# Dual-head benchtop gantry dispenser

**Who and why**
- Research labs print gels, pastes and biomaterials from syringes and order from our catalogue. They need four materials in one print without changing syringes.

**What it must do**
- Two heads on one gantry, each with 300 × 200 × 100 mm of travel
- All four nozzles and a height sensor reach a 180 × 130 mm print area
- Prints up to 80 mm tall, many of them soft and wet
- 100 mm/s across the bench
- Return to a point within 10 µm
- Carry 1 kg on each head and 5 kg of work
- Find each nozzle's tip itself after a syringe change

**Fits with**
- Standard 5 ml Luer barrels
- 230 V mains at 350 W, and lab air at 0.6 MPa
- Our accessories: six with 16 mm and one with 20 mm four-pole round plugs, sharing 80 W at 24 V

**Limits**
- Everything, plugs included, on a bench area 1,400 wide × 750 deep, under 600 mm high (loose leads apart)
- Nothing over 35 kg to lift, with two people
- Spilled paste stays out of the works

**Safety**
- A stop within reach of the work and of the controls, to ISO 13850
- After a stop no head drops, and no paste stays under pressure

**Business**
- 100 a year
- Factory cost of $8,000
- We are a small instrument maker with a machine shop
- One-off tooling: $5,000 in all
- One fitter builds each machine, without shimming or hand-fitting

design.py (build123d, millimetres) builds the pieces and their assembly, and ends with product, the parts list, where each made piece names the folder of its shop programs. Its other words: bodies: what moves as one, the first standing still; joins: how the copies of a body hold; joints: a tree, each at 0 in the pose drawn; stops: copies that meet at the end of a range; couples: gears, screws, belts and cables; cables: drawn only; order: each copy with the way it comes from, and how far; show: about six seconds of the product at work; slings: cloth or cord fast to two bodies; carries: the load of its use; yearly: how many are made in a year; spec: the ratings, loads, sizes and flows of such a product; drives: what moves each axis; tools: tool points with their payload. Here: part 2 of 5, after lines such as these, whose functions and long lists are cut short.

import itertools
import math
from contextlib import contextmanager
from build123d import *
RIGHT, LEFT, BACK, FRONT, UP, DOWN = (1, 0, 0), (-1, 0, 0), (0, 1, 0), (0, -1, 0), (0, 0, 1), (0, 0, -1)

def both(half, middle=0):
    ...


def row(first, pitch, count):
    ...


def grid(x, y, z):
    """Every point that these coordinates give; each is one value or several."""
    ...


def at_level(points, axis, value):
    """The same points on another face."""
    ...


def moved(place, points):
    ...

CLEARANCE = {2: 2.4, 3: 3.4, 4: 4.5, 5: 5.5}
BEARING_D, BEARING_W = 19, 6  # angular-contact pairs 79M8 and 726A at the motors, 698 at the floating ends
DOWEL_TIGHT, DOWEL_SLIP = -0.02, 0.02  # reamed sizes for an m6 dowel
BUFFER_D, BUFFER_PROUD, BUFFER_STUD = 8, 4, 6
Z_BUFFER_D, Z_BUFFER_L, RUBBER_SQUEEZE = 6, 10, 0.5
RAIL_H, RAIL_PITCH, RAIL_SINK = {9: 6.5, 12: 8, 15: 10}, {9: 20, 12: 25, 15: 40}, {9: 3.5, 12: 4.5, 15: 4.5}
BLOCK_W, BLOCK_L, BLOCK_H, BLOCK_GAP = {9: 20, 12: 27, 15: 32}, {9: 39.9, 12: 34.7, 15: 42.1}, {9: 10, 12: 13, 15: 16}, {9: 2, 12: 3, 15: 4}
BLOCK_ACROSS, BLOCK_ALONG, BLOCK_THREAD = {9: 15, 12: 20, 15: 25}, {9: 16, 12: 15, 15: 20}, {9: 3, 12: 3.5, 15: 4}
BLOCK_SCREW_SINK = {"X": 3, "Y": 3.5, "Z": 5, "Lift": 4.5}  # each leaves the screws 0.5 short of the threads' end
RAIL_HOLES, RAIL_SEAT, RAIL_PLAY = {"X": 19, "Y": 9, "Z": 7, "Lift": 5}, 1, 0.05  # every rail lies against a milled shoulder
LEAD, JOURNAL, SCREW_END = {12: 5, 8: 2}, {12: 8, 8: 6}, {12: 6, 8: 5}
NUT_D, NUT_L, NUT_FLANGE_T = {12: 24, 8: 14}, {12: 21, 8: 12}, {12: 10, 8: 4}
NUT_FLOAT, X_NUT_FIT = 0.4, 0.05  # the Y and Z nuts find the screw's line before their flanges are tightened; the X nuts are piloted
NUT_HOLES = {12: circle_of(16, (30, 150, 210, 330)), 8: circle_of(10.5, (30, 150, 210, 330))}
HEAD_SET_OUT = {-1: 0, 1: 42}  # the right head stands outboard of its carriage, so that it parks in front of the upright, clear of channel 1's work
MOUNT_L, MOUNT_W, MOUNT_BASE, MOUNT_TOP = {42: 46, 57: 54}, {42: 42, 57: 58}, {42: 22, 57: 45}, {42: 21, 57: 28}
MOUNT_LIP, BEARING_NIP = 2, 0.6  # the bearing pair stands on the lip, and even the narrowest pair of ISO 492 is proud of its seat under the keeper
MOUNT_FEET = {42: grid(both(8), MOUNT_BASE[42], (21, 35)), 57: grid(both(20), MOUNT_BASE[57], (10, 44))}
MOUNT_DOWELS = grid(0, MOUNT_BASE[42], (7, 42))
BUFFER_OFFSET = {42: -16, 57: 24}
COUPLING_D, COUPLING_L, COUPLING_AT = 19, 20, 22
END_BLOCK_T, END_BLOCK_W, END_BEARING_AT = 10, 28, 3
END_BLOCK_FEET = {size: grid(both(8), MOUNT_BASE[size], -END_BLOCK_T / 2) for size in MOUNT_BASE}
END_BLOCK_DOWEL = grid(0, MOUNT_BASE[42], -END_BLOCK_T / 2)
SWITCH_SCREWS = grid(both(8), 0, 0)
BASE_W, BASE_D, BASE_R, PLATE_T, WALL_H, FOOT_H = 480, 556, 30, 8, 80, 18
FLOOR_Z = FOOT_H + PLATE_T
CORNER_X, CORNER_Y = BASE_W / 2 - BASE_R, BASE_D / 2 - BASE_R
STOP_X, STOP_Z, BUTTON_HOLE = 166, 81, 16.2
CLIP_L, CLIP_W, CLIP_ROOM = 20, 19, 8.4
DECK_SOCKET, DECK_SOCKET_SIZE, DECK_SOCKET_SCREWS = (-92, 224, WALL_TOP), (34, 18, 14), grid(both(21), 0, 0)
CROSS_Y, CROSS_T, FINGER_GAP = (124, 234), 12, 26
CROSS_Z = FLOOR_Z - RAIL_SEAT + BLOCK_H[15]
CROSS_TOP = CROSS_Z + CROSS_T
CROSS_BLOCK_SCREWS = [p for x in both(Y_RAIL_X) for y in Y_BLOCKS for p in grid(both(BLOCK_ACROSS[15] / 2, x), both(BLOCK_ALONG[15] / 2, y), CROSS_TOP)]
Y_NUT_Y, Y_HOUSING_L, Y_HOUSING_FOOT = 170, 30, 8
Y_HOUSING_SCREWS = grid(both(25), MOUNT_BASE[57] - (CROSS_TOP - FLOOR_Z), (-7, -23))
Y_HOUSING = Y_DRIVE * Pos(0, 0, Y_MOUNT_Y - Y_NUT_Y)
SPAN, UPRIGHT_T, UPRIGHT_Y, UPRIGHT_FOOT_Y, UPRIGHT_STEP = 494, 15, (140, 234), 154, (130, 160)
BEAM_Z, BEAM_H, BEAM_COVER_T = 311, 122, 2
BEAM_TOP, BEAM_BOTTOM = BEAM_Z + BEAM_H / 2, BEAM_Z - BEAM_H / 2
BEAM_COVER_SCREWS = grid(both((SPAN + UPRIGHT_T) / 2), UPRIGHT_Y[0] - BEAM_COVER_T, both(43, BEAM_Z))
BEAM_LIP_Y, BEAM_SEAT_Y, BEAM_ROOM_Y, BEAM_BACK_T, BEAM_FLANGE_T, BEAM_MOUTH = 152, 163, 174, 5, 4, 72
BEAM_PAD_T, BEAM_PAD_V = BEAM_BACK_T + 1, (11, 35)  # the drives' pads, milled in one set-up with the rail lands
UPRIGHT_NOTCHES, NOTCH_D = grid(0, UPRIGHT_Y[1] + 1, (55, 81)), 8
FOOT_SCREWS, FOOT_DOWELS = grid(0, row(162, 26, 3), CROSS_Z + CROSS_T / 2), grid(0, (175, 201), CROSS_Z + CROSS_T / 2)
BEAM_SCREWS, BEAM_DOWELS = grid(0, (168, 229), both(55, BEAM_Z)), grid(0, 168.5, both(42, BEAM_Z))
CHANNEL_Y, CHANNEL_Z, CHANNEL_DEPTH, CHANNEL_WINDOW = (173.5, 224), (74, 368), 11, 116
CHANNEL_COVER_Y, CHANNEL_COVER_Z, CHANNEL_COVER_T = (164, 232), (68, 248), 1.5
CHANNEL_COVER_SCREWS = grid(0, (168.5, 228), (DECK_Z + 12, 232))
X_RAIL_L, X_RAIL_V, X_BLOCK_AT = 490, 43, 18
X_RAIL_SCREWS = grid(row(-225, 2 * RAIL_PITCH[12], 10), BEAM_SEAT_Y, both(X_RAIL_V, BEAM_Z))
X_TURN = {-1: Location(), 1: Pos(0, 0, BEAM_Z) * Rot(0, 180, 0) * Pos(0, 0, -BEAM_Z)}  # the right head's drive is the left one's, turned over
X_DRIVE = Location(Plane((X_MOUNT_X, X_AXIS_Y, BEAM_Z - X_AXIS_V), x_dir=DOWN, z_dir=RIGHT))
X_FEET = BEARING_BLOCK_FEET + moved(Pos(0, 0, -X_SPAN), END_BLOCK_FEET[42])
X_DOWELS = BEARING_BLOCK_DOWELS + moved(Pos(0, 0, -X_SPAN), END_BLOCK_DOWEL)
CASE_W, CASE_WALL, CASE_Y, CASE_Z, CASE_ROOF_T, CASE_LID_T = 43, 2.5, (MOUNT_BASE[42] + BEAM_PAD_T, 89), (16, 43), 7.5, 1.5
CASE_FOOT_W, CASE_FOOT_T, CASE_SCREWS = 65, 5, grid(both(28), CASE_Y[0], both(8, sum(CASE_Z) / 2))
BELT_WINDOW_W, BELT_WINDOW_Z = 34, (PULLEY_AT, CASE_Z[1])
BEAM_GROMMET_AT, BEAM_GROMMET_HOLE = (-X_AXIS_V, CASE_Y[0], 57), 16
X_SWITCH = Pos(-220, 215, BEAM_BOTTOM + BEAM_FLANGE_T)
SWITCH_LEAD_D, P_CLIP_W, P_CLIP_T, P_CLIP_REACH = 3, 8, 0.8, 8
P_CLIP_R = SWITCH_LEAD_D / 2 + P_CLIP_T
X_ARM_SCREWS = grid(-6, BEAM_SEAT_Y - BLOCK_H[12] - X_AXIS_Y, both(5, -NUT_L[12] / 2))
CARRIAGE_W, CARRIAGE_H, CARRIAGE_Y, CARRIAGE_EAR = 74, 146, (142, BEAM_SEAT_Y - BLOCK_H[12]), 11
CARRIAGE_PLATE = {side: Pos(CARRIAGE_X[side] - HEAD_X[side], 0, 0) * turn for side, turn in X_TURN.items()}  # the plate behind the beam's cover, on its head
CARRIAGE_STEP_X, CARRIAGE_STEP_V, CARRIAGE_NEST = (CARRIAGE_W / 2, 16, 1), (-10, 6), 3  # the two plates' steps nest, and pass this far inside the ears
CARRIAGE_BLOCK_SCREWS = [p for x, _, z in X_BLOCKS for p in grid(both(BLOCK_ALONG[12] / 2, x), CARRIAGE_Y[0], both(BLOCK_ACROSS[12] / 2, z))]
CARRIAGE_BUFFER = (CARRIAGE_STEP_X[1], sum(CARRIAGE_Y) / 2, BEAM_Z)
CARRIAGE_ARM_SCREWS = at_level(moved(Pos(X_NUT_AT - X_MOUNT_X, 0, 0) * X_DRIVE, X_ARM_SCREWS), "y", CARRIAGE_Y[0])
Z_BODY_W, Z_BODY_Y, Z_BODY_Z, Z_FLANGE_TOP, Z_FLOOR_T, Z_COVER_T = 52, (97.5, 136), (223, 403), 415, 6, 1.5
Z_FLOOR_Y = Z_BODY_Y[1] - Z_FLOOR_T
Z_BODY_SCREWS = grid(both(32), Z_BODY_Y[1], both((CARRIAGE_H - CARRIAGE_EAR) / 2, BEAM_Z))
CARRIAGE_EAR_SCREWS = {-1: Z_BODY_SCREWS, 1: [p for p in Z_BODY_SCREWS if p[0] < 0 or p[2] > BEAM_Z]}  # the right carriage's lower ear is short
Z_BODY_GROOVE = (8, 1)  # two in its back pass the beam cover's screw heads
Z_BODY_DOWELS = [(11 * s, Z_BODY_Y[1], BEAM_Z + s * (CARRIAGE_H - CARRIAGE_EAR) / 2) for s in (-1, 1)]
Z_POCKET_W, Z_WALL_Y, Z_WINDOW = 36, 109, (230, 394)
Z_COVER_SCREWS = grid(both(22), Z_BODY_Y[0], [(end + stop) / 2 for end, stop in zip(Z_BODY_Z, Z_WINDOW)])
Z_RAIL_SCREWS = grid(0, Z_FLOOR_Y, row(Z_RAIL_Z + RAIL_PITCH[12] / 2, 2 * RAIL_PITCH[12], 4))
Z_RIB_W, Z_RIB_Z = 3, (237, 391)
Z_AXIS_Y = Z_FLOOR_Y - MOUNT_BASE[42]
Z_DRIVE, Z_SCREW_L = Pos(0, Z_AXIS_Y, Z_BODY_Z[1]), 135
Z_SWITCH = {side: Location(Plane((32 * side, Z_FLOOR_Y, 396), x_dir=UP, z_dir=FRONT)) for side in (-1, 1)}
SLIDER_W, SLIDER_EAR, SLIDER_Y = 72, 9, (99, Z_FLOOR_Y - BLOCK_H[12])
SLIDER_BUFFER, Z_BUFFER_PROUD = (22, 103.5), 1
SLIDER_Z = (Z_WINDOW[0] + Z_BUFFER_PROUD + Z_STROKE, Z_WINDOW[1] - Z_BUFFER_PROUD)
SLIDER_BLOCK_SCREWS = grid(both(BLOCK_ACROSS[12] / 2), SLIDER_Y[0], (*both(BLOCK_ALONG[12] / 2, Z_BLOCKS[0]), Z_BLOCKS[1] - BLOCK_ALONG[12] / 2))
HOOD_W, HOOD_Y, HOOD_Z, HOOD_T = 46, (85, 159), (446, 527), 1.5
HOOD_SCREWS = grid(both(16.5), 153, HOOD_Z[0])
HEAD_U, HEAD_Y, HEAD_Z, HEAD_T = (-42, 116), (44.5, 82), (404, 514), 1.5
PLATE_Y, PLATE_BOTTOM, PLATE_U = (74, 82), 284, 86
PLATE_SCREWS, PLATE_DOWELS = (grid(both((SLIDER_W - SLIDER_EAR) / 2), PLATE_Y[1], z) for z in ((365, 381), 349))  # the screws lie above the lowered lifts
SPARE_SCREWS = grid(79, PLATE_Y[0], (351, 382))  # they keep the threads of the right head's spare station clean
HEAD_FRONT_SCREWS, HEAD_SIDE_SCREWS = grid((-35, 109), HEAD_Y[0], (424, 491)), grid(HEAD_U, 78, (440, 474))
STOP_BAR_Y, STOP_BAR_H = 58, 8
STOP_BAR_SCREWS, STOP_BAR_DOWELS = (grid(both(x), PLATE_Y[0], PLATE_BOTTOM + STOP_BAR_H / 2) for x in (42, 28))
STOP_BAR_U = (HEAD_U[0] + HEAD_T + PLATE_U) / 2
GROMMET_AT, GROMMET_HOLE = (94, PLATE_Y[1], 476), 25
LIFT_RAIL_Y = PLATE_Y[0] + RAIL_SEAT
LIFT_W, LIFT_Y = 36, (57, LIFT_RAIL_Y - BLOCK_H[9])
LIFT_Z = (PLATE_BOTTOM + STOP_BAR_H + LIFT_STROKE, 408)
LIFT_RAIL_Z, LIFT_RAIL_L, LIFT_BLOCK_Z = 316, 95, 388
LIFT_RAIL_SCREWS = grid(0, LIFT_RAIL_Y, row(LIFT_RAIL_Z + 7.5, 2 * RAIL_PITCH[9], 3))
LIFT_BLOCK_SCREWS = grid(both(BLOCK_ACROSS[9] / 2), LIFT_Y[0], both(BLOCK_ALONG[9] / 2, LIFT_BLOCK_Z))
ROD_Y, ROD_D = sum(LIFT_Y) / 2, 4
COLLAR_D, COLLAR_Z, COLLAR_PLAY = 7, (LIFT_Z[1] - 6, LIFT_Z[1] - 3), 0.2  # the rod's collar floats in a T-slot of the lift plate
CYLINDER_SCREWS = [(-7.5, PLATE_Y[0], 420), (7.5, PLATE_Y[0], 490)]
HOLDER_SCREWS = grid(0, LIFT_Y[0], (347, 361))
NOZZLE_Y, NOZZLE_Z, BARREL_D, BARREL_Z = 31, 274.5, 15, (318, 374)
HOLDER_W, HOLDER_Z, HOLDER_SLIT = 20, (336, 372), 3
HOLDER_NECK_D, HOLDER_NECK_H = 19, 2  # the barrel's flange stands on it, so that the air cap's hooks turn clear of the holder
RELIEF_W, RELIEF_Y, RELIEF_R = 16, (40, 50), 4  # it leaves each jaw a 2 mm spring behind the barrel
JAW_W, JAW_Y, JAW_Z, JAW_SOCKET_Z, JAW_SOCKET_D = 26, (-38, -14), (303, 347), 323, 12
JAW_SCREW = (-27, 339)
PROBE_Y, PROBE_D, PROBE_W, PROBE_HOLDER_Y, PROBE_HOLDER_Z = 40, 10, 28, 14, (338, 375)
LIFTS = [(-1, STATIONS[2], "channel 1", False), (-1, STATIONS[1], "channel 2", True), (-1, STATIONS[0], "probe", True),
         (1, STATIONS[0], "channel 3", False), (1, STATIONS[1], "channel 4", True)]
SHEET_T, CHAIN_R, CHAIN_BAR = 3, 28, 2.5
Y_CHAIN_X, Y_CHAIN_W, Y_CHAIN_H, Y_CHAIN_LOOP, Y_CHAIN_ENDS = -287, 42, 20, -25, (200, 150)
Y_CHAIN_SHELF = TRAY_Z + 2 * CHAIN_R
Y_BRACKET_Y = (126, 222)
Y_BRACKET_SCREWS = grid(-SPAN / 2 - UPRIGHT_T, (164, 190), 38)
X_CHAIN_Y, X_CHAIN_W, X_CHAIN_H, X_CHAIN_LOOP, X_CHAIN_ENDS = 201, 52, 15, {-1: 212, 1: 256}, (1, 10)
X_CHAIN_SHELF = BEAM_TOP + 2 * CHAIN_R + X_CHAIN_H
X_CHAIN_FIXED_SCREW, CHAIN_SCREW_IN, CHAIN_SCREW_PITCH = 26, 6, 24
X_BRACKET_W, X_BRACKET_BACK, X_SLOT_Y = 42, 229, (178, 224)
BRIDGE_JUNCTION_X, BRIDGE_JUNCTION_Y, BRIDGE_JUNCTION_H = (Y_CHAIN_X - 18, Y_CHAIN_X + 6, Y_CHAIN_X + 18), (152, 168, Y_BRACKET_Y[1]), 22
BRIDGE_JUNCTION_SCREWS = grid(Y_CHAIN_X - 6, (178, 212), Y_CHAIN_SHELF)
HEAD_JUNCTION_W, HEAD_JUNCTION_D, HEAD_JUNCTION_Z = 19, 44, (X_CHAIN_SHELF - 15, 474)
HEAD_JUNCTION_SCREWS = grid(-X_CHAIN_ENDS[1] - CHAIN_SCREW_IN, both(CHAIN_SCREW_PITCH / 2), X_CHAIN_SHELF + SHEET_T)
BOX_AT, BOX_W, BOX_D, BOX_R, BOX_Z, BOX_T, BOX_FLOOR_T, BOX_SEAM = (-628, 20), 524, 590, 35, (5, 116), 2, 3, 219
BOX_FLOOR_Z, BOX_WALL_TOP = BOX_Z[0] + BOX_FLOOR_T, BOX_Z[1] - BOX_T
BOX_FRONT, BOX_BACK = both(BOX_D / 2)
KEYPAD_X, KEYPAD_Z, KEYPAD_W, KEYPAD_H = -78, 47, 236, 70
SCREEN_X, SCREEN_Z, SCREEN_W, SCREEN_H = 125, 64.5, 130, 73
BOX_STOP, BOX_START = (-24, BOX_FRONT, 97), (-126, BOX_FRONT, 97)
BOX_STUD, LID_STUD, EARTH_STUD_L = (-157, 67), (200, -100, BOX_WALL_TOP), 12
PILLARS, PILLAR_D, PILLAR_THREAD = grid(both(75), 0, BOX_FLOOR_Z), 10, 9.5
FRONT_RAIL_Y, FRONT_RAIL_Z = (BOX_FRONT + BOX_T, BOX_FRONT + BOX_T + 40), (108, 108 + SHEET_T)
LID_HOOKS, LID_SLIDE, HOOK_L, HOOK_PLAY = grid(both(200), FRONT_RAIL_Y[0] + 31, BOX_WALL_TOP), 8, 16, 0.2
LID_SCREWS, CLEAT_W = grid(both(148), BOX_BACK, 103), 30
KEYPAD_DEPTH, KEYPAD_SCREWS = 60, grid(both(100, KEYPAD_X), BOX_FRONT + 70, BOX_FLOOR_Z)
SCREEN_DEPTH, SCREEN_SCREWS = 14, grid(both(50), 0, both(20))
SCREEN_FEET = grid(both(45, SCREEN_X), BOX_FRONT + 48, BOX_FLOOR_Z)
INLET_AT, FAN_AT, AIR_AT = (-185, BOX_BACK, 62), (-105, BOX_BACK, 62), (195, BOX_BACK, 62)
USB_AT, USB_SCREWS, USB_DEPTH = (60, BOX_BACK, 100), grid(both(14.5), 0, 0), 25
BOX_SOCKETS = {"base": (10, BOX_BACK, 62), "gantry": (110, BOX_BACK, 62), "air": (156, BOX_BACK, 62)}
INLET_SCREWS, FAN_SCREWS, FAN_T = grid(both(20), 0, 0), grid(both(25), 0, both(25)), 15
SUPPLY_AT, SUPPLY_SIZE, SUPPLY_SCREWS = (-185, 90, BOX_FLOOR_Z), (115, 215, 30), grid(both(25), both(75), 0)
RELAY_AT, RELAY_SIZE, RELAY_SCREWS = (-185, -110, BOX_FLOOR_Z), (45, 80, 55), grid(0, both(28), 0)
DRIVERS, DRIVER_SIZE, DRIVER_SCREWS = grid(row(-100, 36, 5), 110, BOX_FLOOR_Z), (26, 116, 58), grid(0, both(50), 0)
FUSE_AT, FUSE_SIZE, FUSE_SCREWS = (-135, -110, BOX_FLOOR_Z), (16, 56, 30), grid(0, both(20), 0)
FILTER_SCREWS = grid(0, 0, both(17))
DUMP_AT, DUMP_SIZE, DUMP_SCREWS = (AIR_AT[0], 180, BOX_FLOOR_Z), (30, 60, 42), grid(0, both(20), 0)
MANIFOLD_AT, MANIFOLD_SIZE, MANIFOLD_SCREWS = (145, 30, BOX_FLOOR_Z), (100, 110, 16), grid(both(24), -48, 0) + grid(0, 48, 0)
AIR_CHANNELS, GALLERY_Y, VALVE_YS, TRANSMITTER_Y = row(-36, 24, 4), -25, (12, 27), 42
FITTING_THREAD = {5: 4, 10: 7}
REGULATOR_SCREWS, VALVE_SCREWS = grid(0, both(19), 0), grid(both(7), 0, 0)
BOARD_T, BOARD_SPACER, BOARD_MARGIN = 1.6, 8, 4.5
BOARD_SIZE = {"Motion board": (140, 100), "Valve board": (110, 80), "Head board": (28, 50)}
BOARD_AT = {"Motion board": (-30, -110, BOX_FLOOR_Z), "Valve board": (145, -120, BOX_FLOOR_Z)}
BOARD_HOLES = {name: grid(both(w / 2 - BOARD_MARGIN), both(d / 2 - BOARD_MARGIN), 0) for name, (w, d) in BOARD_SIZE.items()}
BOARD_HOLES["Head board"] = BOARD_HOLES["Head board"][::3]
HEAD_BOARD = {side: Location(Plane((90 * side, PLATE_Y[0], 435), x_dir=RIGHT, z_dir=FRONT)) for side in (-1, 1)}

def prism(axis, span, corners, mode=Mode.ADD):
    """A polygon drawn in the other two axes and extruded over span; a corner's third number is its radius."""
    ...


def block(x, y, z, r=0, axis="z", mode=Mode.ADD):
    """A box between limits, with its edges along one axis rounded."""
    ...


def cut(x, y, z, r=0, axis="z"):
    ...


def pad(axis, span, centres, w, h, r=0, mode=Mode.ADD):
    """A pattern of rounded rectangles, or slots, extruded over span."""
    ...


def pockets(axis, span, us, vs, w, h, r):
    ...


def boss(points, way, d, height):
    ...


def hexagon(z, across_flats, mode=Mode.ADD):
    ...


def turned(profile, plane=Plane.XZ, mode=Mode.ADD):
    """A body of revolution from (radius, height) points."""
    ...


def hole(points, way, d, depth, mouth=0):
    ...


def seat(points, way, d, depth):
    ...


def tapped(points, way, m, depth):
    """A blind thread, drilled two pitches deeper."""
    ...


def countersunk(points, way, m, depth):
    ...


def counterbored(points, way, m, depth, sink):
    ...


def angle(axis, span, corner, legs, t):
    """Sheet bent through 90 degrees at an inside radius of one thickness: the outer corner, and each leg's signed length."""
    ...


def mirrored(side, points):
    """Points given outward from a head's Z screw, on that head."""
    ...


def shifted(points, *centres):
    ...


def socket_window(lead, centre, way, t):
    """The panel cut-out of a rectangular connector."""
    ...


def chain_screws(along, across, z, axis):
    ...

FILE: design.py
def make_end_block(size):
    """The floating bearing's housing; z = 0 is the face toward the nut."""
    top = max(14, 5 - BUFFER_OFFSET[size])
    with BuildPart() as part:
        half = END_BLOCK_W / 2
        prism("z", (-END_BLOCK_T, 0), [(-half, -top, 4), (half, -top, 4), (half, MOUNT_BASE[size]), (-half, MOUNT_BASE[size])])
        seat([(0, 0, -END_BLOCK_T)], DOWN, BEARING_D, END_BLOCK_T - END_BEARING_AT + 1)
        hole([(0, 0, 0)], UP, 16, END_BLOCK_T)
        hole([(0, BUFFER_OFFSET[size], 0)], UP, 3, END_BLOCK_T)
        tapped(END_BLOCK_FEET[size], BACK, 4, 9.5)
        if size == 42:
            seat(END_BLOCK_DOWEL, BACK, 4 + DOWEL_SLIP, 7)
    return part.part


def make_x_end_block():
    return make_end_block(42)


def make_y_end_block():
    return make_end_block(57)


def make_y_nut_housing():
    base = Y_HOUSING_SCREWS[0][1]
    shoulder = base - Y_HOUSING_FOOT
    with BuildPart() as part:
        half = [(31, base), (31, shoulder), (19.5, shoulder), (19.5, -16)]
        prism("z", (-Y_HOUSING_L, 0), half + [(-x, y) for x, y in half[::-1]])
        seat([(0, 0, 0)], UP, NUT_D[12] + NUT_FLOAT, Y_HOUSING_L)
        tapped(NUT_HOLES[12], UP, 4, 9.5)
        hole(Y_HOUSING_SCREWS, BACK, CLEARANCE[4], Y_HOUSING_FOOT)
    return part.part


def make_x_nut_housing():
    """Its arm reaches forward through the beam's mouth to the carriage."""
    reach = X_ARM_SCREWS[0][1]
    with BuildPart() as part:
        prism("z", (-NUT_L[12], 0), [(-17, reach), (5, reach), (5, -20, 6), (17, -20), (17, 20), (-17, 20)])
        seat([(0, 0, 0)], UP, NUT_D[12] + X_NUT_FIT, NUT_L[12])
        tapped(moved(Rot(0, 0, 90), NUT_HOLES[12]), UP, 4, 9.5)
        tapped(X_ARM_SCREWS, FRONT, 4, 10)
    return part.part


# ---- Bridge

def make_cross_plate():
    """Its ends leave a finger's room to the rear posts."""
    end = CORNER_Y - FINGER_GAP
    with BuildPart() as part:
        half = [(212, CROSS_Y[1], 4), (212, end, 6), (SPAN / 2, end), (SPAN / 2, UPRIGHT_FOOT_Y), (212, UPRIGHT_FOOT_Y, 8), (212, CROSS_Y[0], 4)]
        prism("z", (CROSS_Z, CROSS_TOP), half + mirrored(-1, half[::-1]))
        pockets("z", (CROSS_Z + 3, CROSS_TOP), (*both(68), *both(135)), [sum(CROSS_Y) / 2], 61, 90, 8)
        counterbored(CROSS_BLOCK_SCREWS, UP, 3, CROSS_T, BLOCK_SCREW_SINK["Y"])
        hole(moved(Y_HOUSING, Y_HOUSING_SCREWS), UP, 4, CROSS_T)
        for side in (-1, 1):
            tapped(at_level(FOOT_SCREWS, "x", side * SPAN / 2), (side, 0, 0), 5, 12.5)
            seat(at_level(FOOT_DOWELS, "x", side * SPAN / 2), (side, 0, 0), 6 + DOWEL_TIGHT, 9)
    return part.part


def make_upright(side):
    """Inner face on x = 0. The channel in it takes the cables up to the beam."""
    inward, outward, outer = (-side, 0, 0), (side, 0, 0), side * UPRIGHT_T
    front, back = UPRIGHT_Y
    with BuildPart() as part:
        prism("x", (0, outer), [(UPRIGHT_FOOT_Y, FLOOR_Z, 2), (back, FLOOR_Z, 2), (back, BEAM_TOP), (front, BEAM_TOP),
                                (front, UPRIGHT_STEP[1], 20), (UPRIGHT_FOOT_Y, UPRIGHT_STEP[0], 20)])
        cut((0, side * CHANNEL_DEPTH), CHANNEL_Y, CHANNEL_Z, 3.5, "x")
        cut((0, side * CHANNEL_COVER_T), CHANNEL_COVER_Y, CHANNEL_COVER_Z, 3.5, "x")
        tapped(at_level(CHANNEL_COVER_SCREWS, "x", side * CHANNEL_COVER_T), inward, 3, 6)
        counterbored(at_level(FOOT_SCREWS, "x", outer), outward, 5, UPRIGHT_T, 5.5)
        counterbored(at_level(BEAM_SCREWS, "x", outer), outward, 4, UPRIGHT_T, 4.5)
        seat(FOOT_DOWELS + BEAM_DOWELS, inward, 6 + DOWEL_SLIP, 9)
        hole(UPRIGHT_NOTCHES, inward, NOTCH_D, UPRIGHT_T)
        tapped(grid(outer / 2, front, sorted({p[2] for p in BEAM_COVER_SCREWS})), FRONT, 3, 7.5)
        if side < 0:
            cut((0, outer), CHANNEL_Y, (CHANNEL_Z[0], CHANNEL_WINDOW), 3.5, "x")  # the cables' way in
            tapped(at_level(Y_BRACKET_SCREWS, "x", outer), outward, 3, 8.5)
    return part.part


def make_left_upright():
    return make_upright(-1)


def make_right_upright():
    return make_upright(1)


def make_channel_cover():
    with BuildPart() as part:
        block(both(CHANNEL_COVER_T / 2), (CHANNEL_COVER_Y[0] + 0.3, CHANNEL_COVER_Y[1] - 0.3), (CHANNEL_COVER_Z[0] + 0.3, CHANNEL_COVER_Z[1] - 0.3), 3.5, "x")
        hole(at_level(CHANNEL_COVER_SCREWS, "x", CHANNEL_COVER_T / 2), RIGHT, CLEARANCE[3], CHANNEL_COVER_T)
    return part.part


def beam_section():
    """The extrusion: a channel open to the front, with two rail lands and their shoulders, two pads for the drives, drip lips and screw bosses."""
    top, back = BEAM_H / 2, UPRIGHT_Y[1]
    ceiling, wall, pad_y = top - BEAM_FLANGE_T, back - BEAM_BACK_T, back - BEAM_PAD_T
    shoulder_y, shoulder_v = BEAM_SEAT_Y - RAIL_SEAT, X_RAIL_V + 12 / 2
    half = [(back, top, 1), (BEAM_LIP_Y, top, 1), (BEAM_LIP_Y, top - 3, 1), (shoulder_y, top - 3, 1), (shoulder_y, shoulder_v, 0), (BEAM_SEAT_Y, shoulder_v, 0),
            (BEAM_SEAT_Y, BEAM_MOUTH / 2, 0), (BEAM_ROOM_Y, BEAM_MOUTH / 2, 1), (BEAM_ROOM_Y, ceiling, 1), (CHANNEL_Y[1], ceiling, 1), (CHANNEL_Y[1], top - 12, 1),
            (wall, top - 12, 1), (wall, BEAM_PAD_V[1] + 1, 0), (pad_y, BEAM_PAD_V[1], 0), (pad_y, BEAM_PAD_V[0], 0), (wall, BEAM_PAD_V[0] - 1, 0)]
    return [(y, BEAM_Z + v, r) for y, v, r in half] + [(y, BEAM_Z - v, r) for y, v, r in half[::-1]]


def make_beam():
    with BuildPart() as part:
        prism("x", both(SPAN / 2), beam_section())
        hole(X_RAIL_SCREWS, FRONT, 3, BEAM_ROOM_Y - BEAM_SEAT_Y)
        cut(both(18), (X_SLOT_Y[0], X_SLOT_Y[1] - 0.5), (BEAM_TOP - BEAM_FLANGE_T, BEAM_TOP), 2.5)  # the cables rise into the chains here
        hole(chain_screws(both(X_CHAIN_FIXED_SCREW), X_CHAIN_Y, BEAM_TOP, "x"), UP, 3, BEAM_FLANGE_T)
        for side, turn in X_TURN.items():
            hole(at_level(moved(turn * X_DRIVE, X_FEET), "y", UPRIGHT_Y[1]), BACK, CLEARANCE[4], BEAM_PAD_T)
            seat(at_level(moved(turn * X_DRIVE, X_DOWELS), "y", UPRIGHT_Y[1]), BACK, 4 + DOWEL_TIGHT, BEAM_PAD_T)
            x, _, z = zip(*moved(turn * X_DRIVE, zip(both(BELT_WINDOW_W / 2), CASE_Y, BELT_WINDOW_Z)))
            cut(x, (UPRIGHT_Y[1] - BEAM_PAD_T, UPRIGHT_Y[1]), z, 3.5, "y")  # the belt's window
            hole(moved(turn * X_DRIVE, CASE_SCREWS), BACK, 3, UPRIGHT_Y[1] - CHANNEL_Y[1])
            hole(moved(turn * X_DRIVE, [BEAM_GROMMET_AT]), BACK, BEAM_GROMMET_HOLE, BEAM_BACK_T)
            countersunk(moved(turn * X_SWITCH, at_level(SWITCH_SCREWS, "z", -BEAM_FLANGE_T)), (0, 0, side), 3, BEAM_FLANGE_T)
            tapped(at_level(BEAM_SCREWS, "x", side * SPAN / 2), (side, 0, 0), 4, 11)
            seat(at_level(BEAM_DOWELS, "x", side * SPAN / 2), (side, 0, 0), 6 + DOWEL_TIGHT, 9)
    return part.part


def make_beam_cover():
    with BuildPart() as part:
        block(both(SPAN / 2 + UPRIGHT_T), (UPRIGHT_Y[0] - BEAM_COVER_T, UPRIGHT_Y[0]), (BEAM_BOTTOM, BEAM_TOP), 1, "y")
        hole(BEAM_COVER_SCREWS, FRONT, CLEARANCE[3], BEAM_COVER_T)
    return part.part


def make_y_chain_bracket():
    outer = Y_BRACKET_SCREWS[0][0]
    with BuildPart() as part:
        angle("y", Y_BRACKET_Y, (outer, Y_CHAIN_SHELF), (Y_CHAIN_X - Y_CHAIN_W / 2 - outer, -33), SHEET_T)
        hole(Y_BRACKET_SCREWS, RIGHT, CLEARANCE[3], SHEET_T)
        hole(chain_screws(Y_CHAIN_ENDS[1] - CHAIN_SCREW_IN, Y_CHAIN_X, Y_CHAIN_SHELF, "y") + BRIDGE_JUNCTION_SCREWS, UP, 3, SHEET_T)
    return part.part


# ---- Heads

def carriage_outline(side):
    """Seen from the front. The right plate is the left one turned over, but its ears lie where its Z body is, and the upper one passes over the upright."""
    half, top = CARRIAGE_W / 2, CARRIAGE_H / 2
    (toe, middle, waist), (low, high), ear = CARRIAGE_STEP_X, CARRIAGE_STEP_V, top - CARRIAGE_EAR
    steps = [(toe, low, 2), (middle, low, 3.5), (middle, high, 1), (waist, high, 3.5)]
    if side < 0:
        corners = [(-half, -top, 3), (half, -top, 3), *steps, (waist, ear, 3.5), (half, ear, 3), (half, top, 3), (-half, top, 3)]
    else:
        steps, heel, inside = [(-x - HEAD_SET_OUT[side], -v, r) for x, v, r in steps], half - HEAD_SET_OUT[side], ear - CARRIAGE_NEST
        corners = [(-half, top, 3), (-half, inside, 3.5), (steps[0][0], inside, 2), *steps, (steps[-1][0], -inside, 2), (-half, -inside, 3.5),
                   (-half, -top, 3), (heel, -top, 3), (heel, ear - CARRIAGE_EAR, 0), (heel - CARRIAGE_NEST, ear, 3.5), (half, ear, 3), (half, top, 3)]
    return [(x, BEAM_Z + v, r) for x, v, r in corners]


def make_carriage(side):
    """Its two ears reach round the beam's cover."""
    plate, thick = CARRIAGE_PLATE[side], CARRIAGE_Y[1] - CARRIAGE_Y[0]
    with BuildPart() as part:
        prism("y", (Z_BODY_Y[1], CARRIAGE_Y[1]), carriage_outline(side))
        cut(both(2 * CARRIAGE_W), (Z_BODY_Y[1], CARRIAGE_Y[0]), both(CARRIAGE_H / 2 - CARRIAGE_EAR, BEAM_Z))
        counterbored(moved(plate, CARRIAGE_BLOCK_SCREWS), FRONT, 3, thick, BLOCK_SCREW_SINK["X"])
        counterbored(moved(plate, CARRIAGE_ARM_SCREWS), FRONT, 4, thick, 4.2)
        hole(CARRIAGE_EAR_SCREWS[side], FRONT, 5, CARRIAGE_Y[1] - Z_BODY_Y[1])
        seat(Z_BODY_DOWELS, FRONT, 4 + DOWEL_TIGHT, 7)
        tapped(moved(plate, [CARRIAGE_BUFFER]), (-side, 0, 0), 3, BUFFER_STUD + 1)
    return part.part


def make_x_carriage():
    return make_carriage(-1)


def make_right_x_carriage():
    return make_carriage(1)


def make_z_body():
    (low, high), (front, back), wall, tongue = Z_BODY_Z, Z_BODY_Y, Z_BODY_W / 2, MOUNT_W[42] / 2
    flange = BEAM_Z - CARRIAGE_H / 2
    with BuildPart() as part:
        half = [(wall, low, 2), (wall, flange, 5), (CARRIAGE_W / 2, flange, 3), (CARRIAGE_W / 2, Z_FLANGE_TOP, 3), (tongue, Z_FLANGE_TOP, 5), (tongue, high + MOUNT_L[42])]
        prism("y", (Z_FLOOR_Y, back), half + mirrored(-1, half[::-1]))
        prism("y", (front, Z_FLOOR_Y), [(-wall, low, 2), (wall, low, 2), (wall, high), (-wall, high)])
        cut(both(Z_POCKET_W / 2), (front, Z_FLOOR_Y), (low + 2, high + 10), 4.5, "y")
        cut(both(wall), (front, Z_WALL_Y), Z_WINDOW)  # the slider passes between these stops
        ribs = [(x, sum(Z_RIB_Z) / 2) for x in both((12 + RAIL_PLAY + Z_RIB_W) / 2)]  # the rail lies between them
        pad("y", (Z_FLOOR_Y - RAIL_SEAT, Z_FLOOR_Y), ribs, Z_RIB_W, Z_RIB_Z[1] - Z_RIB_Z[0], Z_RIB_W / 2)
        pockets("y", (back - Z_BODY_GROOVE[1], back), [0], {p[2] for p in BEAM_COVER_SCREWS}, 2 * CARRIAGE_W, Z_BODY_GROOVE[0], 0)
        hole(Z_RAIL_SCREWS, FRONT, 3, Z_FLOOR_T)
        tapped(Z_COVER_SCREWS, FRONT, 3, 6)
        hole(Z_BODY_SCREWS, BACK, CLEARANCE[5], Z_FLOOR_T)
        seat(Z_BODY_DOWELS, BACK, 4 + DOWEL_SLIP, Z_FLOOR_T)
        feet = at_level(moved(Z_DRIVE, MOUNT_FEET[42]), "y", back)
        hole(feet[::2], BACK, CLEARANCE[4], Z_FLOOR_T)
        countersunk(feet[1::2], BACK, 4, Z_FLOOR_T)
        seat(moved(Z_DRIVE, MOUNT_DOWELS), FRONT, 4 + DOWEL_TIGHT, Z_FLOOR_T)
        countersunk([p for place in Z_SWITCH.values() for p in moved(place, at_level(SWITCH_SCREWS, "z", -Z_FLOOR_T))], BACK, 3, Z_FLOOR_T)
    return part.part


def make_z_slider():
    """Its wings pass out under the cover strip, and its ears carry the head plate."""
    (front, back), ear = SLIDER_Y, SLIDER_W / 2 - SLIDER_EAR
    core, wing = Z_POCKET_W / 2 - 1, Z_WALL_Y - 1
    with BuildPart() as part:
        half = [(core, back), (core, wing), (ear, wing), (ear, back - 2), (SLIDER_W / 2, back - 2), (SLIDER_W / 2, PLATE_Y[1]), (ear, PLATE_Y[1]), (ear, front)]
        prism("z", SLIDER_Z, half + mirrored(-1, half[::-1]))
        top = (0, Z_AXIS_Y, SLIDER_Z[1])
        seat([top], UP, NUT_D[8] + NUT_FLOAT, NUT_L[8] + 1)
        hole([top], UP, 10, SLIDER_Z[1] - SLIDER_Z[0])
        tapped(shifted(NUT_HOLES[8], top), UP, 3, 7.5)
        counterbored(SLIDER_BLOCK_SCREWS, FRONT, 3, back - front, BLOCK_SCREW_SINK["Z"])
        tapped(PLATE_SCREWS, FRONT, 4, 10)
        seat(PLATE_DOWELS, FRONT, 4 + DOWEL_TIGHT, 7)
        for z, way in zip(SLIDER_Z, (DOWN, UP)):
            hole([(*SLIDER_BUFFER, z)], way, Z_BUFFER_D - RUBBER_SQUEEZE, Z_BUFFER_L - Z_BUFFER_PROUD)
    return part.part


def make_z_cover():
    with BuildPart() as part:
        block(both(Z_BODY_W / 2), (Z_BODY_Y[0] - Z_COVER_T, Z_BODY_Y[0]), (Z_BODY_Z[0], Z_BODY_Z[1] - 0.5), 2, "y")
        hole(Z_COVER_SCREWS, BACK, CLEARANCE[3], Z_COVER_T)
    return part.part


def make_x_chain_bracket():
    top = X_CHAIN_SHELF + SHEET_T
    with BuildPart() as part:
        angle("x", both(X_BRACKET_W / 2), (Z_BODY_Y[1], top), (X_BRACKET_BACK - Z_BODY_Y[1], Z_FLANGE_TOP + 2 - top), SHEET_T)
        cut(both(X_CHAIN_ENDS[1] + 0.5), X_SLOT_Y, (X_CHAIN_SHELF, top), 2)
        hole(at_level(moved(Z_DRIVE, MOUNT_FEET[42][::2]), "y", Z_BODY_Y[1]), FRONT, CLEARANCE[4], SHEET_T)
        hole(HOOD_SCREWS + chain_screws(both(X_CHAIN_ENDS[1] + CHAIN_SCREW_IN), X_CHAIN_Y, top, "x"), UP, CLEARANCE[3], SHEET_T)
    return part.part


def make_motor_hood():
    with BuildPart() as part:
        block(both(HOOD_W / 2), HOOD_Y, HOOD_Z, 2)
        fillet(part.faces().sort_by(Axis.Z)[-1].edges(), 1)
        cut(both(HOOD_W / 2 - HOOD_T), (HOOD_Y[0] + HOOD_T, HOOD_Y[1] - HOOD_T), (HOOD_Z[0], HOOD_Z[1] - HOOD_T), 0.5)
        pad("z", (HOOD_Z[0], HOOD_Z[0] + 12), [p[:2] for p in HOOD_SCREWS], 10, 10, 2)  # screw bosses
        hole(HOOD_SCREWS, DOWN, 2.3, 10)
        cut(both(11), (HOOD_Y[1] - HOOD_T, HOOD_Y[1]), (464, 500), 4, "y")  # cable window
    return part.part

def make_head_plate(side):
    inner, outer, top = HEAD_U[0] + HEAD_T, HEAD_U[1] - HEAD_T, HEAD_Z[1] - HEAD_T
    thick, stations = PLATE_Y[1] - PLATE_Y[0], grid([side * u for head, u, *_ in LIFTS if head == side], 0, 0)
    with BuildPart() as part:
        prism("y", PLATE_Y, mirrored(side, [(inner, PLATE_BOTTOM), (PLATE_U, PLATE_BOTTOM), (PLATE_U, HEAD_Z[0], 6), (outer, HEAD_Z[0]), (outer, top), (inner, top)]))
        hole(mirrored(side, [GROMMET_AT]), BACK, GROMMET_HOLE, thick)
        pockets("y", (PLATE_Y[0] + 3, PLATE_Y[1]), (0, side * 42), [456], 20, 96, 6)
        pockets("y", (PLATE_Y[0] + 3, PLATE_Y[1]), (0, side * 42), [318], 30, 38, 6)
        pockets("y", (PLATE_Y[0], LIFT_RAIL_Y), [p[0] for p in stations], [LIFT_RAIL_Z + LIFT_RAIL_L / 2], 9 + RAIL_PLAY, LIFT_RAIL_L + 9, 4)  # rail seats
        hole(shifted(LIFT_RAIL_SCREWS + CYLINDER_SCREWS, *stations) + SPARE_SCREWS * (side > 0), FRONT, 3, thick)
        hole(mirrored(side, at_level(HEAD_FRONT_SCREWS, "y", PLATE_Y[0])) + moved(HEAD_BOARD[side], BOARD_HOLES["Head board"]), FRONT, 3, thick)
        counterbored(at_level(PLATE_SCREWS, "y", PLATE_Y[0]), FRONT, 4, thick, 4.2)
        seat(PLATE_DOWELS, BACK, 4 + DOWEL_SLIP, thick)
        hole(shifted(STOP_BAR_SCREWS, (side * STOP_BAR_U, 0, 0)), FRONT, CLEARANCE[3], thick)
        seat(shifted(STOP_BAR_DOWELS, (side * STOP_BAR_U, thick, 0)), BACK, 4 + DOWEL_SLIP, thick)
        tapped(mirrored(side, at_level(HEAD_SIDE_SCREWS[:2], "x", inner)), (-side, 0, 0), 2, 5.5)
        tapped(mirrored(side, at_level(HEAD_SIDE_SCREWS[2:], "x", outer)), (side, 0, 0), 2, 5.5)
    return part.part


def make_left_head_plate():
    return make_head_plate(-1)


def make_right_head_plate():
    return make_head_plate(1)


def make_stop_bar():
    """A lowered lift rests on it, which sets the nozzle's working height. Two dowels take that load."""
    with BuildPart() as part:
        block(both(PLATE_U - STOP_BAR_U), (STOP_BAR_Y, PLATE_Y[0]), (PLATE_BOTTOM, PLATE_BOTTOM + STOP_BAR_H))
        tapped(STOP_BAR_SCREWS, BACK, 3, 7.5)
        seat(STOP_BAR_DOWELS, BACK, 4 + DOWEL_TIGHT, 7)
    return part.part


def make_head_cover():
    """About its own middle in x, so that it serves both heads."""
    half, middle, depth = (HEAD_U[1] - HEAD_U[0]) / 2, sum(HEAD_U) / 2, HEAD_Y[1] - HEAD_Y[0]
    (low, top), front, relief = HEAD_Z, HEAD_Y[0], 2 * HEAD_T + 1
    with BuildPart() as part:
        angle("x", both(half - relief), (front, top), (depth, low - top), HEAD_T)
        block(both(half - HEAD_T - 0.7), (front + relief, HEAD_Y[1]), (top - HEAD_T, top))
        for side in (-1, 1):
            angle("z", (low, top - relief), (side * half, front), (-side * 20, depth), HEAD_T)
            block((side * half, side * (half - HEAD_T)), (front + relief, HEAD_Y[1]), (low, top))
            countersunk(at_level(HEAD_SIDE_SCREWS[:2], "x", side * half), (side, 0, 0), 2, HEAD_T)
        hole(shifted(HEAD_FRONT_SCREWS, (-middle, 0, 0)), FRONT, CLEARANCE[3], HEAD_T)
    return part.part


def make_lift_plate():
    thick = LIFT_Y[1] - LIFT_Y[0]
    with BuildPart() as part:
        block(both(LIFT_W / 2), LIFT_Y, LIFT_Z, 2, "y")
        counterbored(LIFT_BLOCK_SCREWS, FRONT, 3, thick, BLOCK_SCREW_SINK["Lift"])
        counterbored(at_level(HOLDER_SCREWS, "y", LIFT_Y[1]), BACK, 3, thick, 3.2)
        cut(both(COLLAR_D / 2 + 2), LIFT_Y, (COLLAR_Z[0] - COLLAR_PLAY, COLLAR_Z[1]), 1.5, "y")
        cut(both(ROD_D / 2 + 0.5), LIFT_Y, (COLLAR_Z[1], LIFT_Z[1]))
    return part.part


def make_syringe_holder():
    """Slit from its nose to the relief behind the barrel. Drawing the slit shut takes 45 N and closes the bore by 0.35."""
    (low, top), back = HOLDER_Z, LIFT_Y[0]
    shoulder = top - HOLDER_NECK_H
    with BuildPart() as part:
        prism("x", both(HOLDER_W / 2), [(back, low), (back, shoulder), (-20, shoulder, 3), (-20, JAW_Z[1], 4.5), (JAW_Y[0], JAW_Z[1]), (JAW_Y[0], low - 8),
                                        (JAW_Y[1], low - 8), (JAW_Y[1], low, 6.5)])
        prism("y", JAW_Y, [(-JAW_W / 2, JAW_Z[1]), (-JAW_W / 2, JAW_Z[0], 8), (JAW_W / 2, JAW_Z[0], 8), (JAW_W / 2, JAW_Z[1])])
        boss([(0, NOZZLE_Y, shoulder)], UP, HOLDER_NECK_D, HOLDER_NECK_H)
        cut(both(HOLDER_W), (-10, 16), (346, 364), 4.5, "x")
        seat([(0, NOZZLE_Y, top)], UP, BARREL_D + 0.1, top - low)  # 5 ml barrel
        hole([(0, JAW_Y[0], JAW_SOCKET_Z)], FRONT, JAW_SOCKET_D, 10)
        hole([(JAW_W / 2, *JAW_SCREW)], RIGHT, CLEARANCE[3], JAW_W)
        cut(both(RELIEF_W / 2), RELIEF_Y, HOLDER_Z, RELIEF_R)
        cut(both(RELIEF_R), (NOZZLE_Y, RELIEF_Y[0] + RELIEF_R), HOLDER_Z)
        hole(HOLDER_SCREWS, BACK, 3, back - RELIEF_Y[1])
        cut(both(HOLDER_SLIT / 2), (JAW_Y[0], NOZZLE_Y), (JAW_Z[0], top))
    return part.part


def make_probe_holder():
    low, top = PROBE_HOLDER_Z
    with BuildPart() as part:
        block(both(PROBE_W / 2), (PROBE_HOLDER_Y, LIFT_Y[0]), PROBE_HOLDER_Z, 2)
        seat([(0, PROBE_Y, top)], UP, PROBE_D + 0.05, top - low)
        tapped(HOLDER_SCREWS, BACK, 3, 6.5)
        hole([(PROBE_W / 2, PROBE_Y, (low + top) / 2)], RIGHT, 4, PROBE_W / 2)
    return part.part


# ---- Control box

def make_box_floor():
    with BuildPart() as part:
        block(both(BOX_W / 2), both(BOX_D / 2), (BOX_Z[0], BOX_FLOOR_Z), BOX_R)
        pockets("z", (BOX_Z[0], BOX_FLOOR_Z), row(-110, 14, 12), [-195], 5, 40, 2.5)  # air inlets
        hole(PILLARS + shifted(SUPPLY_SCREWS, SUPPLY_AT) + shifted(MANIFOLD_SCREWS, MANIFOLD_AT), UP, CLEARANCE[4], BOX_FLOOR_T)
        hole(shifted(RELAY_SCREWS, RELAY_AT) + shifted(DRIVER_SCREWS, *DRIVERS), UP, CLEARANCE[4], BOX_FLOOR_T)
        hole(shifted(FUSE_SCREWS, FUSE_AT) + shifted(DUMP_SCREWS, DUMP_AT), UP, CLEARANCE[4], BOX_FLOOR_T)
        hole(KEYPAD_SCREWS + SCREEN_FEET + [p for name, at in BOARD_AT.items() for p in shifted(BOARD_HOLES[name], at)], UP, 3, BOX_FLOOR_T)
    return part.part


def make_box_lid():
    with BuildPart() as part:
        block(both(BOX_W / 2), both(BOX_D / 2), (BOX_WALL_TOP, BOX_Z[1]), BOX_R)
    return part.part


def make_box_side():
    outer, inner, radius = BOX_W / 2, BOX_W / 2 - BOX_T, BOX_R - BOX_T
    with BuildPart() as part:
        half = [(outer, BOX_BACK, BOX_R), (BOX_SEAM, BOX_BACK), (BOX_SEAM, BOX_BACK - BOX_T), (inner, BOX_BACK - BOX_T, radius)]
        prism("z", (BOX_FLOOR_Z, BOX_WALL_TOP), half + [(x, -y, *r) for x, y, *r in half[::-1]])
        hole([(outer, *BOX_STUD)], RIGHT, 4, BOX_T)  # earth stud
    return part.part


def make_box_front():
    span = (BOX_FRONT, BOX_FRONT + BOX_T)
    with BuildPart() as part:
        block(both(BOX_SEAM), span, (BOX_FLOOR_Z, BOX_WALL_TOP))
        pockets("y", span, [KEYPAD_X], [KEYPAD_Z], KEYPAD_W + 0.8, KEYPAD_H + 0.8, 1)
        pockets("y", span, [SCREEN_X], [SCREEN_Z], SCREEN_W + 0.8, SCREEN_H + 0.8, 1)
        hole([BOX_STOP, BOX_START], FRONT, BUTTON_HOLE, BOX_T)
    return part.part


def make_box_rear():
    span = (BOX_BACK - BOX_T, BOX_BACK)
    with BuildPart() as part:
        block(both(BOX_SEAM), span, (BOX_FLOOR_Z, BOX_WALL_TOP))
        pockets("y", span, [INLET_AT[0]], [INLET_AT[2]], 28.4, 48.4, 2)  # IEC C14 inlet with fuse and switch
        pockets("y", span, row(FAN_AT[0] - 17.5, 7, 6), [FAN_AT[2]], 4, 44, 2)
        pockets("y", span, [USB_AT[0]], [USB_AT[2]], 13.4, 12.4, 1)  # USB type B
        hole(shifted(INLET_SCREWS, INLET_AT) + shifted(FAN_SCREWS, FAN_AT) + shifted(USB_SCREWS, USB_AT), BACK, CLEARANCE[3], BOX_T)
        hole(shifted(FILTER_SCREWS, AIR_AT) + LID_SCREWS, BACK, CLEARANCE[4], BOX_T)
        hole([AIR_AT], BACK, BUTTON_HOLE, BOX_T)
        for lead, centre in BOX_SOCKETS.items():
            socket_window(lead, centre, BACK, BOX_T)
    return part.part


def make_front_rail():
    """It takes a blow on the stop button to the side walls: 250 N bend it 0.7 mm, at 40 MPa. The lid's hooks pass its slots and slide under it."""
    half, (front, back), radius = BOX_W / 2 - BOX_T, FRONT_RAIL_Y, BOX_R - BOX_T
    with BuildPart() as part:
        prism("z", FRONT_RAIL_Z, [(-half, front, radius), (half, front, radius), (half, back), (-half, back)])
        pad("z", FRONT_RAIL_Z, [(x, y - (HOOK_L + LID_SLIDE) / 2) for x, y, _ in LID_HOOKS], SHEET_T + 2, HOOK_L + LID_SLIDE + 2, 1, Mode.SUBTRACT)
    return part.part


def make_lid_hook():
    """It hangs from z = 0, with its throat on y = 0."""
    under = FRONT_RAIL_Z[0] - HOOK_PLAY - BOX_WALL_TOP
    with BuildPart() as part:
        prism("x", both(SHEET_T / 2), [(-HOOK_L, 0), (0, 0), (0, under), (LID_SLIDE - 3, under), (LID_SLIDE, under - 1), (LID_SLIDE, under - 6, 1), (-HOOK_L, under - 6, 2)])
    return part.part


def make_lid_cleat():
    """About its screw, which draws it against the rear wall."""
    top = BOX_WALL_TOP - LID_SCREWS[0][2]
    with BuildPart() as part:
        prism("y", (-SHEET_T, 0), [(-CLEAT_W / 2, top), (-CLEAT_W / 2, -8, 3), (CLEAT_W / 2, -8, 3), (CLEAT_W / 2, top)])
        hole([(0, 0, 0)], BACK, 4, SHEET_T)
    return part.part


def make_lid_pillar():
    """It props the middle of the lid."""
    with BuildPart() as part:
        boss([(0, 0, 0)], UP, PILLAR_D, BOX_WALL_TOP - BOX_FLOOR_Z)
        chamfer(part.edges().filter_by(GeomType.CIRCLE), 0.3)
        tapped([(0, 0, 0)], DOWN, 4, PILLAR_THREAD)
    return part.part


def make_screen_bracket():
    face = BOX_FRONT + SCREEN_DEPTH
    with BuildPart() as part:
        angle("x", both(60, SCREEN_X), (face, BOX_FLOOR_Z), (42, 86), BOX_T)
        pockets("y", (face, face + BOX_T), [SCREEN_X], [SCREEN_Z], 70, 36, 4)
        hole(shifted(SCREEN_SCREWS, (SCREEN_X, face, SCREEN_Z)), FRONT, CLEARANCE[3], BOX_T)
        hole(SCREEN_FEET, DOWN, CLEARANCE[3], BOX_T)
    return part.part


def make_manifold():
    """One gallery feeds the four regulators. Each channel has a gallery of its own under its two valves and its transmitter."""
    w, d, h = MANIFOLD_SIZE
    with BuildPart() as part:
        block(both(w / 2), both(d / 2), (0, h), 2)
        hole([(w / 2, GALLERY_Y, h / 2)], RIGHT, 9, w - 10)
        hole([(w / 2, GALLERY_Y, h / 2)], RIGHT, 10, FITTING_THREAD[10] + 2)  # M10 x 1 fitting
        hole(grid(AIR_CHANNELS, d / 2, 6), BACK, 4.2, d / 2 - VALVE_YS[0] + 3)
        hole(grid(AIR_CHANNELS, d / 2, 6), BACK, 5, FITTING_THREAD[5] + 2)  # M5 fittings
        hole(grid(AIR_CHANNELS, GALLERY_Y, h), UP, 2.8, h / 2)
        tapped(grid(AIR_CHANNELS, TRANSMITTER_Y, h), UP, 5, 5.2)
        hole(grid(AIR_CHANNELS, (*VALVE_YS, TRANSMITTER_Y), h), UP, 2.8, h - 6)
        tapped(shifted(REGULATOR_SCREWS, *grid(AIR_CHANNELS, GALLERY_Y, h)) + shifted(VALVE_SCREWS, *grid(AIR_CHANNELS, VALVE_YS, h)), UP, 3, 6.5)
        tapped(MANIFOLD_SCREWS, DOWN, 4, 6.5)
    return part.part


def make_board(name):
    w, d = BOARD_SIZE[name]
    with BuildPart() as part:
        block(both(w / 2), both(d / 2), (0, BOARD_T))
        hole(BOARD_HOLES[name], DOWN, 3.2, BOARD_T)
    return part.part


def make_motion_board():
    return make_board("Motion board")


def make_valve_board():
    return make_board("Valve board")


def make_head_board():
    return make_board("Head board")


# ---- Bought pieces

ORIGIN = [(0, 0, 0)]
SCREW_KINDS = {"Cap": "ISO4762", "Countersunk": "ISO10642", "Button": "ISO7380"}
SCREW_HEADS = {"Cap": {3: (5.5, 3, 2.5), 4: (7, 4, 3), 5: (8.5, 5, 4)}, "Countersunk": {2: (4.48, 1.24, 1.3), 3: (6.72, 1.86, 2), 4: (8.96, 2.48, 2.5)},
               "Button": {3: (5.7, 1.65, 2), 4: (7.6, 2.2, 2.5)}}  # head's diameter and height, key


def make_screw(kind, m, length):
    d, h, key = SCREW_HEADS[kind][m]
    head = {"Cap": [(m / 2, 0), (d / 2, 0), (d / 2, h - 0.3), (d / 2 - 0.3, h), (0, h)], "Countersunk": [(m / 2, -h), (d / 2, 0), (0, 0)],
            "Button": [(m / 2, 0), (d / 2, 0), (d / 2, 0.3), (0.4 * d, 0.6 * h), (0.25 * d, h), (0, h)]}[kind]
    with BuildPart() as part:
        turned([(0, -length), (m / 2, -length)] + head)
        hexagon((head[-1][1] - 0.55 * h, head[-1][1]), key, Mode.SUBTRACT)
    return part.part


def make_pin(d, length):
    with BuildPart() as part:
        turned([(0, 0), (0.4 * d, 0), (d / 2, 0.1 * d), (d / 2, length - 0.1 * d), (0.4 * d, length), (0, length)])
    return part.part


def make_turned(*profile):
    with BuildPart() as part:
        turned(profile)
    return part.part


def make_ring(bore, outside, width):
    return make_turned((bore / 2, 0), (outside / 2, 0), (outside / 2, width), (bore / 2, width))


def make_nut(m, across_flats, height):
    with BuildPart() as part:
        hexagon((0, height), across_flats)
        hole(ORIGIN, DOWN, m, height)
    return part.part


def make_spacer(length):
    with BuildPart() as part:
        hexagon((0, length), 5)
        boss(ORIGIN, DOWN, 3, 4)
        hole([(0, 0, length)], UP, 3, 6)
    return part.part


def make_cable_bush():
    """It grips in the top plate, and reaches up into the port bar."""
    return make_turned((3.75, 0), (5, 0), (5, -1), (2.2, -1), (2.2, PLATE_T + 4), (3.3, PLATE_T + 4), (3.3, PLATE_T), (3.75, PLATE_T - 1))


def make_grommet(d, t):
    """For a hole of this size in a wall of this thickness."""
    r, waist, bore = d / 2, (d + RUBBER_SQUEEZE) / 2, d / 2 - 2.5
    return make_turned((bore, 1.5), (r + 2, 1.5), (r + 2, 0), (waist, 0), (waist, -t), (r + 1, -t), (r - 0.5, -t - 1.5), (bore, -t - 1.5))


def make_cable_clip():
    """It hangs from z = 0, and holds a row of lines from y = 0 on."""
    with BuildPart() as part:
        mouth, under = -1 - CLIP_ROOM, -2.2 - CLIP_ROOM
        prism("x", both(CLIP_L / 2), [(-2, 0), (CLIP_W, 0), (CLIP_W, -1), (-0.5, -1), (-0.5, mouth), (CLIP_W, mouth), (CLIP_W, under), (-2, under, 1)])
    return part.part


def make_p_clip():
    """Its two tabs lie on z = 0, with the screw on the origin."""
    with BuildPart() as part:
        block(both(P_CLIP_W / 2), (-P_CLIP_REACH, P_CLIP_W / 2), (0, 2 * P_CLIP_T))
        boss([(-P_CLIP_W / 2, -P_CLIP_REACH, P_CLIP_R)], RIGHT, 2 * P_CLIP_R, P_CLIP_W)
        hole([(P_CLIP_W / 2, -P_CLIP_REACH, P_CLIP_R)], RIGHT, SWITCH_LEAD_D, P_CLIP_W)
        hole(ORIGIN, DOWN, CLEARANCE[3], 2 * P_CLIP_T)
    return part.part


def make_buffer(d, proud):
    r = d / 2
    return make_turned((0, -BUFFER_STUD), (1.5, -BUFFER_STUD), (1.5, 0), (r, 0), (r, proud - 0.5), (r - 0.5, proud), (0, proud))


def make_circlip():
    with BuildPart() as part:
        add(make_ring(7.6, 10.6, 0.8))
        cut(both(0.6), (0, 6), (0, 0.8))
    return part.part


def make_weld_stud():
    return make_turned((0, 0), (2.75, 0), (2.75, 1), (2, 1), (2, 10), (0, 10))


def make_deck_socket():
    w, d, h = DECK_SOCKET_SIZE
    with BuildPart() as part:
        block(both(w / 2), both(d / 2), (-h, 0), 1)
        block(both(w / 2 + 8), both(5), (-3, 0), 2)
        hole(DECK_SOCKET_SCREWS, UP, CLEARANCE[3], 3)
    return part.part


def make_bridge_junction():
    """The Y chain's lines plug into its front, and the bridge's into the side that faces the upright."""
    (outer, side, inner), (front, step, back) = BRIDGE_JUNCTION_X, BRIDGE_JUNCTION_Y
    with BuildPart() as part:
        prism("z", (Y_CHAIN_SHELF, Y_CHAIN_SHELF + BRIDGE_JUNCTION_H), [(outer, front), (inner, front), (inner, step), (side, step), (side, back), (outer, back)])
        hole(BRIDGE_JUNCTION_SCREWS, DOWN, CLEARANCE[3], BRIDGE_JUNCTION_H)
    return part.part


def make_head_junction():
    """It hangs through the chain bracket's slot. The X chain's lines plug in below the bracket, and the head's above it."""
    seat_z = HEAD_JUNCTION_SCREWS[0][2]
    with BuildPart() as part:
        block(both(HEAD_JUNCTION_W / 2), both(HEAD_JUNCTION_D / 2), HEAD_JUNCTION_Z, 2)
        block((-X_BRACKET_W / 2, 0), both(17), (seat_z, seat_z + 3), 2)
        hole(HEAD_JUNCTION_SCREWS, DOWN, CLEARANCE[3], 3)
    return part.part


def make_set_screw():
    with BuildPart() as part:
        boss(ORIGIN, DOWN, 4, 8)
        hexagon((-2, 0), 2, Mode.SUBTRACT)
    return part.part


def make_tapping_screw():
    return make_turned((0, -9.5), (0.3, -9.5), (1.45, -7.2), (1.45, 0), (2.75, 0), (2.75, 1.4), (1.8, 2.4), (0, 2.4))


def make_thumb_screw():
    return make_turned((0, -30), (1.5, -30), (1.5, 0), (3, 0), (3, 4.5), (6, 4.5), (6, 7), (0, 7))


def make_knurled_nut():
    return make_turned((1.5, 0), (3, 0), (3, 3.9), (6, 3.9), (6, 6.9), (1.5, 6.9))


def make_foot():
    return make_turned((0, -FOOT_H), (16, -FOOT_H), (19, 0), (3, 0), (3, 7), (0, 7))


def rail_section(width, play):
    half, top = width / 2 + play, -RAIL_H[width]
    side = [(half, 0), (half, top + 3.2 - play), (half - 0.8, top + 2.8 - play), (half - 0.8, top + 1.6 + play), (half, top + 1.2 + play), (half, top - play)]
    return side + mirrored(-1, side[::-1])


def make_rail(width, length, count):
    holes = grid(0, -RAIL_H[width], row((length - (count - 1) * RAIL_PITCH[width]) / 2, RAIL_PITCH[width], count))
    with BuildPart() as part:
        prism("z", (0, length), rail_section(width, 0))
        hole(holes, FRONT, 3.5, RAIL_H[width])
        hole(holes, FRONT, 6, RAIL_SINK[width])
    return part.part


def block_holes(width):
    return grid(both(BLOCK_ACROSS[width] / 2), -BLOCK_H[width], both(BLOCK_ALONG[width] / 2))


def make_block(width):
    with BuildPart() as part:
        block(both(BLOCK_W[width] / 2), (-BLOCK_H[width], -BLOCK_GAP[width]), both(BLOCK_L[width] / 2))
        prism("z", both(BLOCK_L[width] / 2), rail_section(width, 0.03), Mode.SUBTRACT)
        hole(block_holes(width), FRONT, 3, BLOCK_THREAD[width])
    return part.part


def make_ball_screw(d, length, tip=COUPLING_AT + 9.5):
    """z = 0 is the mount's face, and the shoulder lies inside its lip. The 12 mm screws have a journal with a circlip groove at the far end too."""
    r, journal, end, far = d / 2, JOURNAL[d] / 2, SCREW_END[d] / 2, -length - END_BEARING_AT
    if d == 12:
        groove = far - BEARING_W
        body = [(0, groove - 2), (journal, groove - 2), (journal, groove - 0.9), (3.8, groove - 0.9), (3.8, groove), (journal, groove), (journal, far)]
        body += [(5.3, far), (5.3, far + 5), (r, far + 5), (r, -1), (5.3, -1), (5.3, MOUNT_LIP)]
    else:
        body = [(0, -length), (r, -length), (r, MOUNT_LIP)]
    return make_turned(*body, (journal, MOUNT_LIP), (journal, COUPLING_AT - 1), (end, COUPLING_AT - 1), (end, tip), (0, tip))


def make_ball_nut(d):
    flange, flats, screw = {12: (40, 30, 4), 8: (27, 18, 3)}[d]
    with BuildPart() as part:
        boss(ORIGIN, UP, flange, NUT_FLANGE_T[d])
        block(both(flange), both(flats / 2), both(flange), mode=Mode.INTERSECT)
        boss(ORIGIN, DOWN, NUT_D[d], NUT_L[d])
        hole([(0, 0, NUT_FLANGE_T[d])], UP, d + 0.1, NUT_L[d] + NUT_FLANGE_T[d])
        hole(NUT_HOLES[d], DOWN, CLEARANCE[screw], NUT_FLANGE_T[d])
    return part.part


def make_lock_nut(m):
    with BuildPart() as part:
        boss(ORIGIN, UP, m + 3, 2.5)
        hexagon((2.5, 7), m + 4)
        hole(ORIGIN, DOWN, m, 7)
    return part.part


def make_coupling(screw_end, shaft):
    r, middle = COUPLING_D / 2, COUPLING_L / 2
    waist = [(r, middle - 3), (r - 2, middle - 3), (r - 2, middle + 3), (r, middle + 3)]
    return make_turned((screw_end / 2, 0), (r, 0), *waist, (r, COUPLING_L), (shaft / 2, COUPLING_L), (shaft / 2, middle), (screw_end / 2, middle + 0.5))
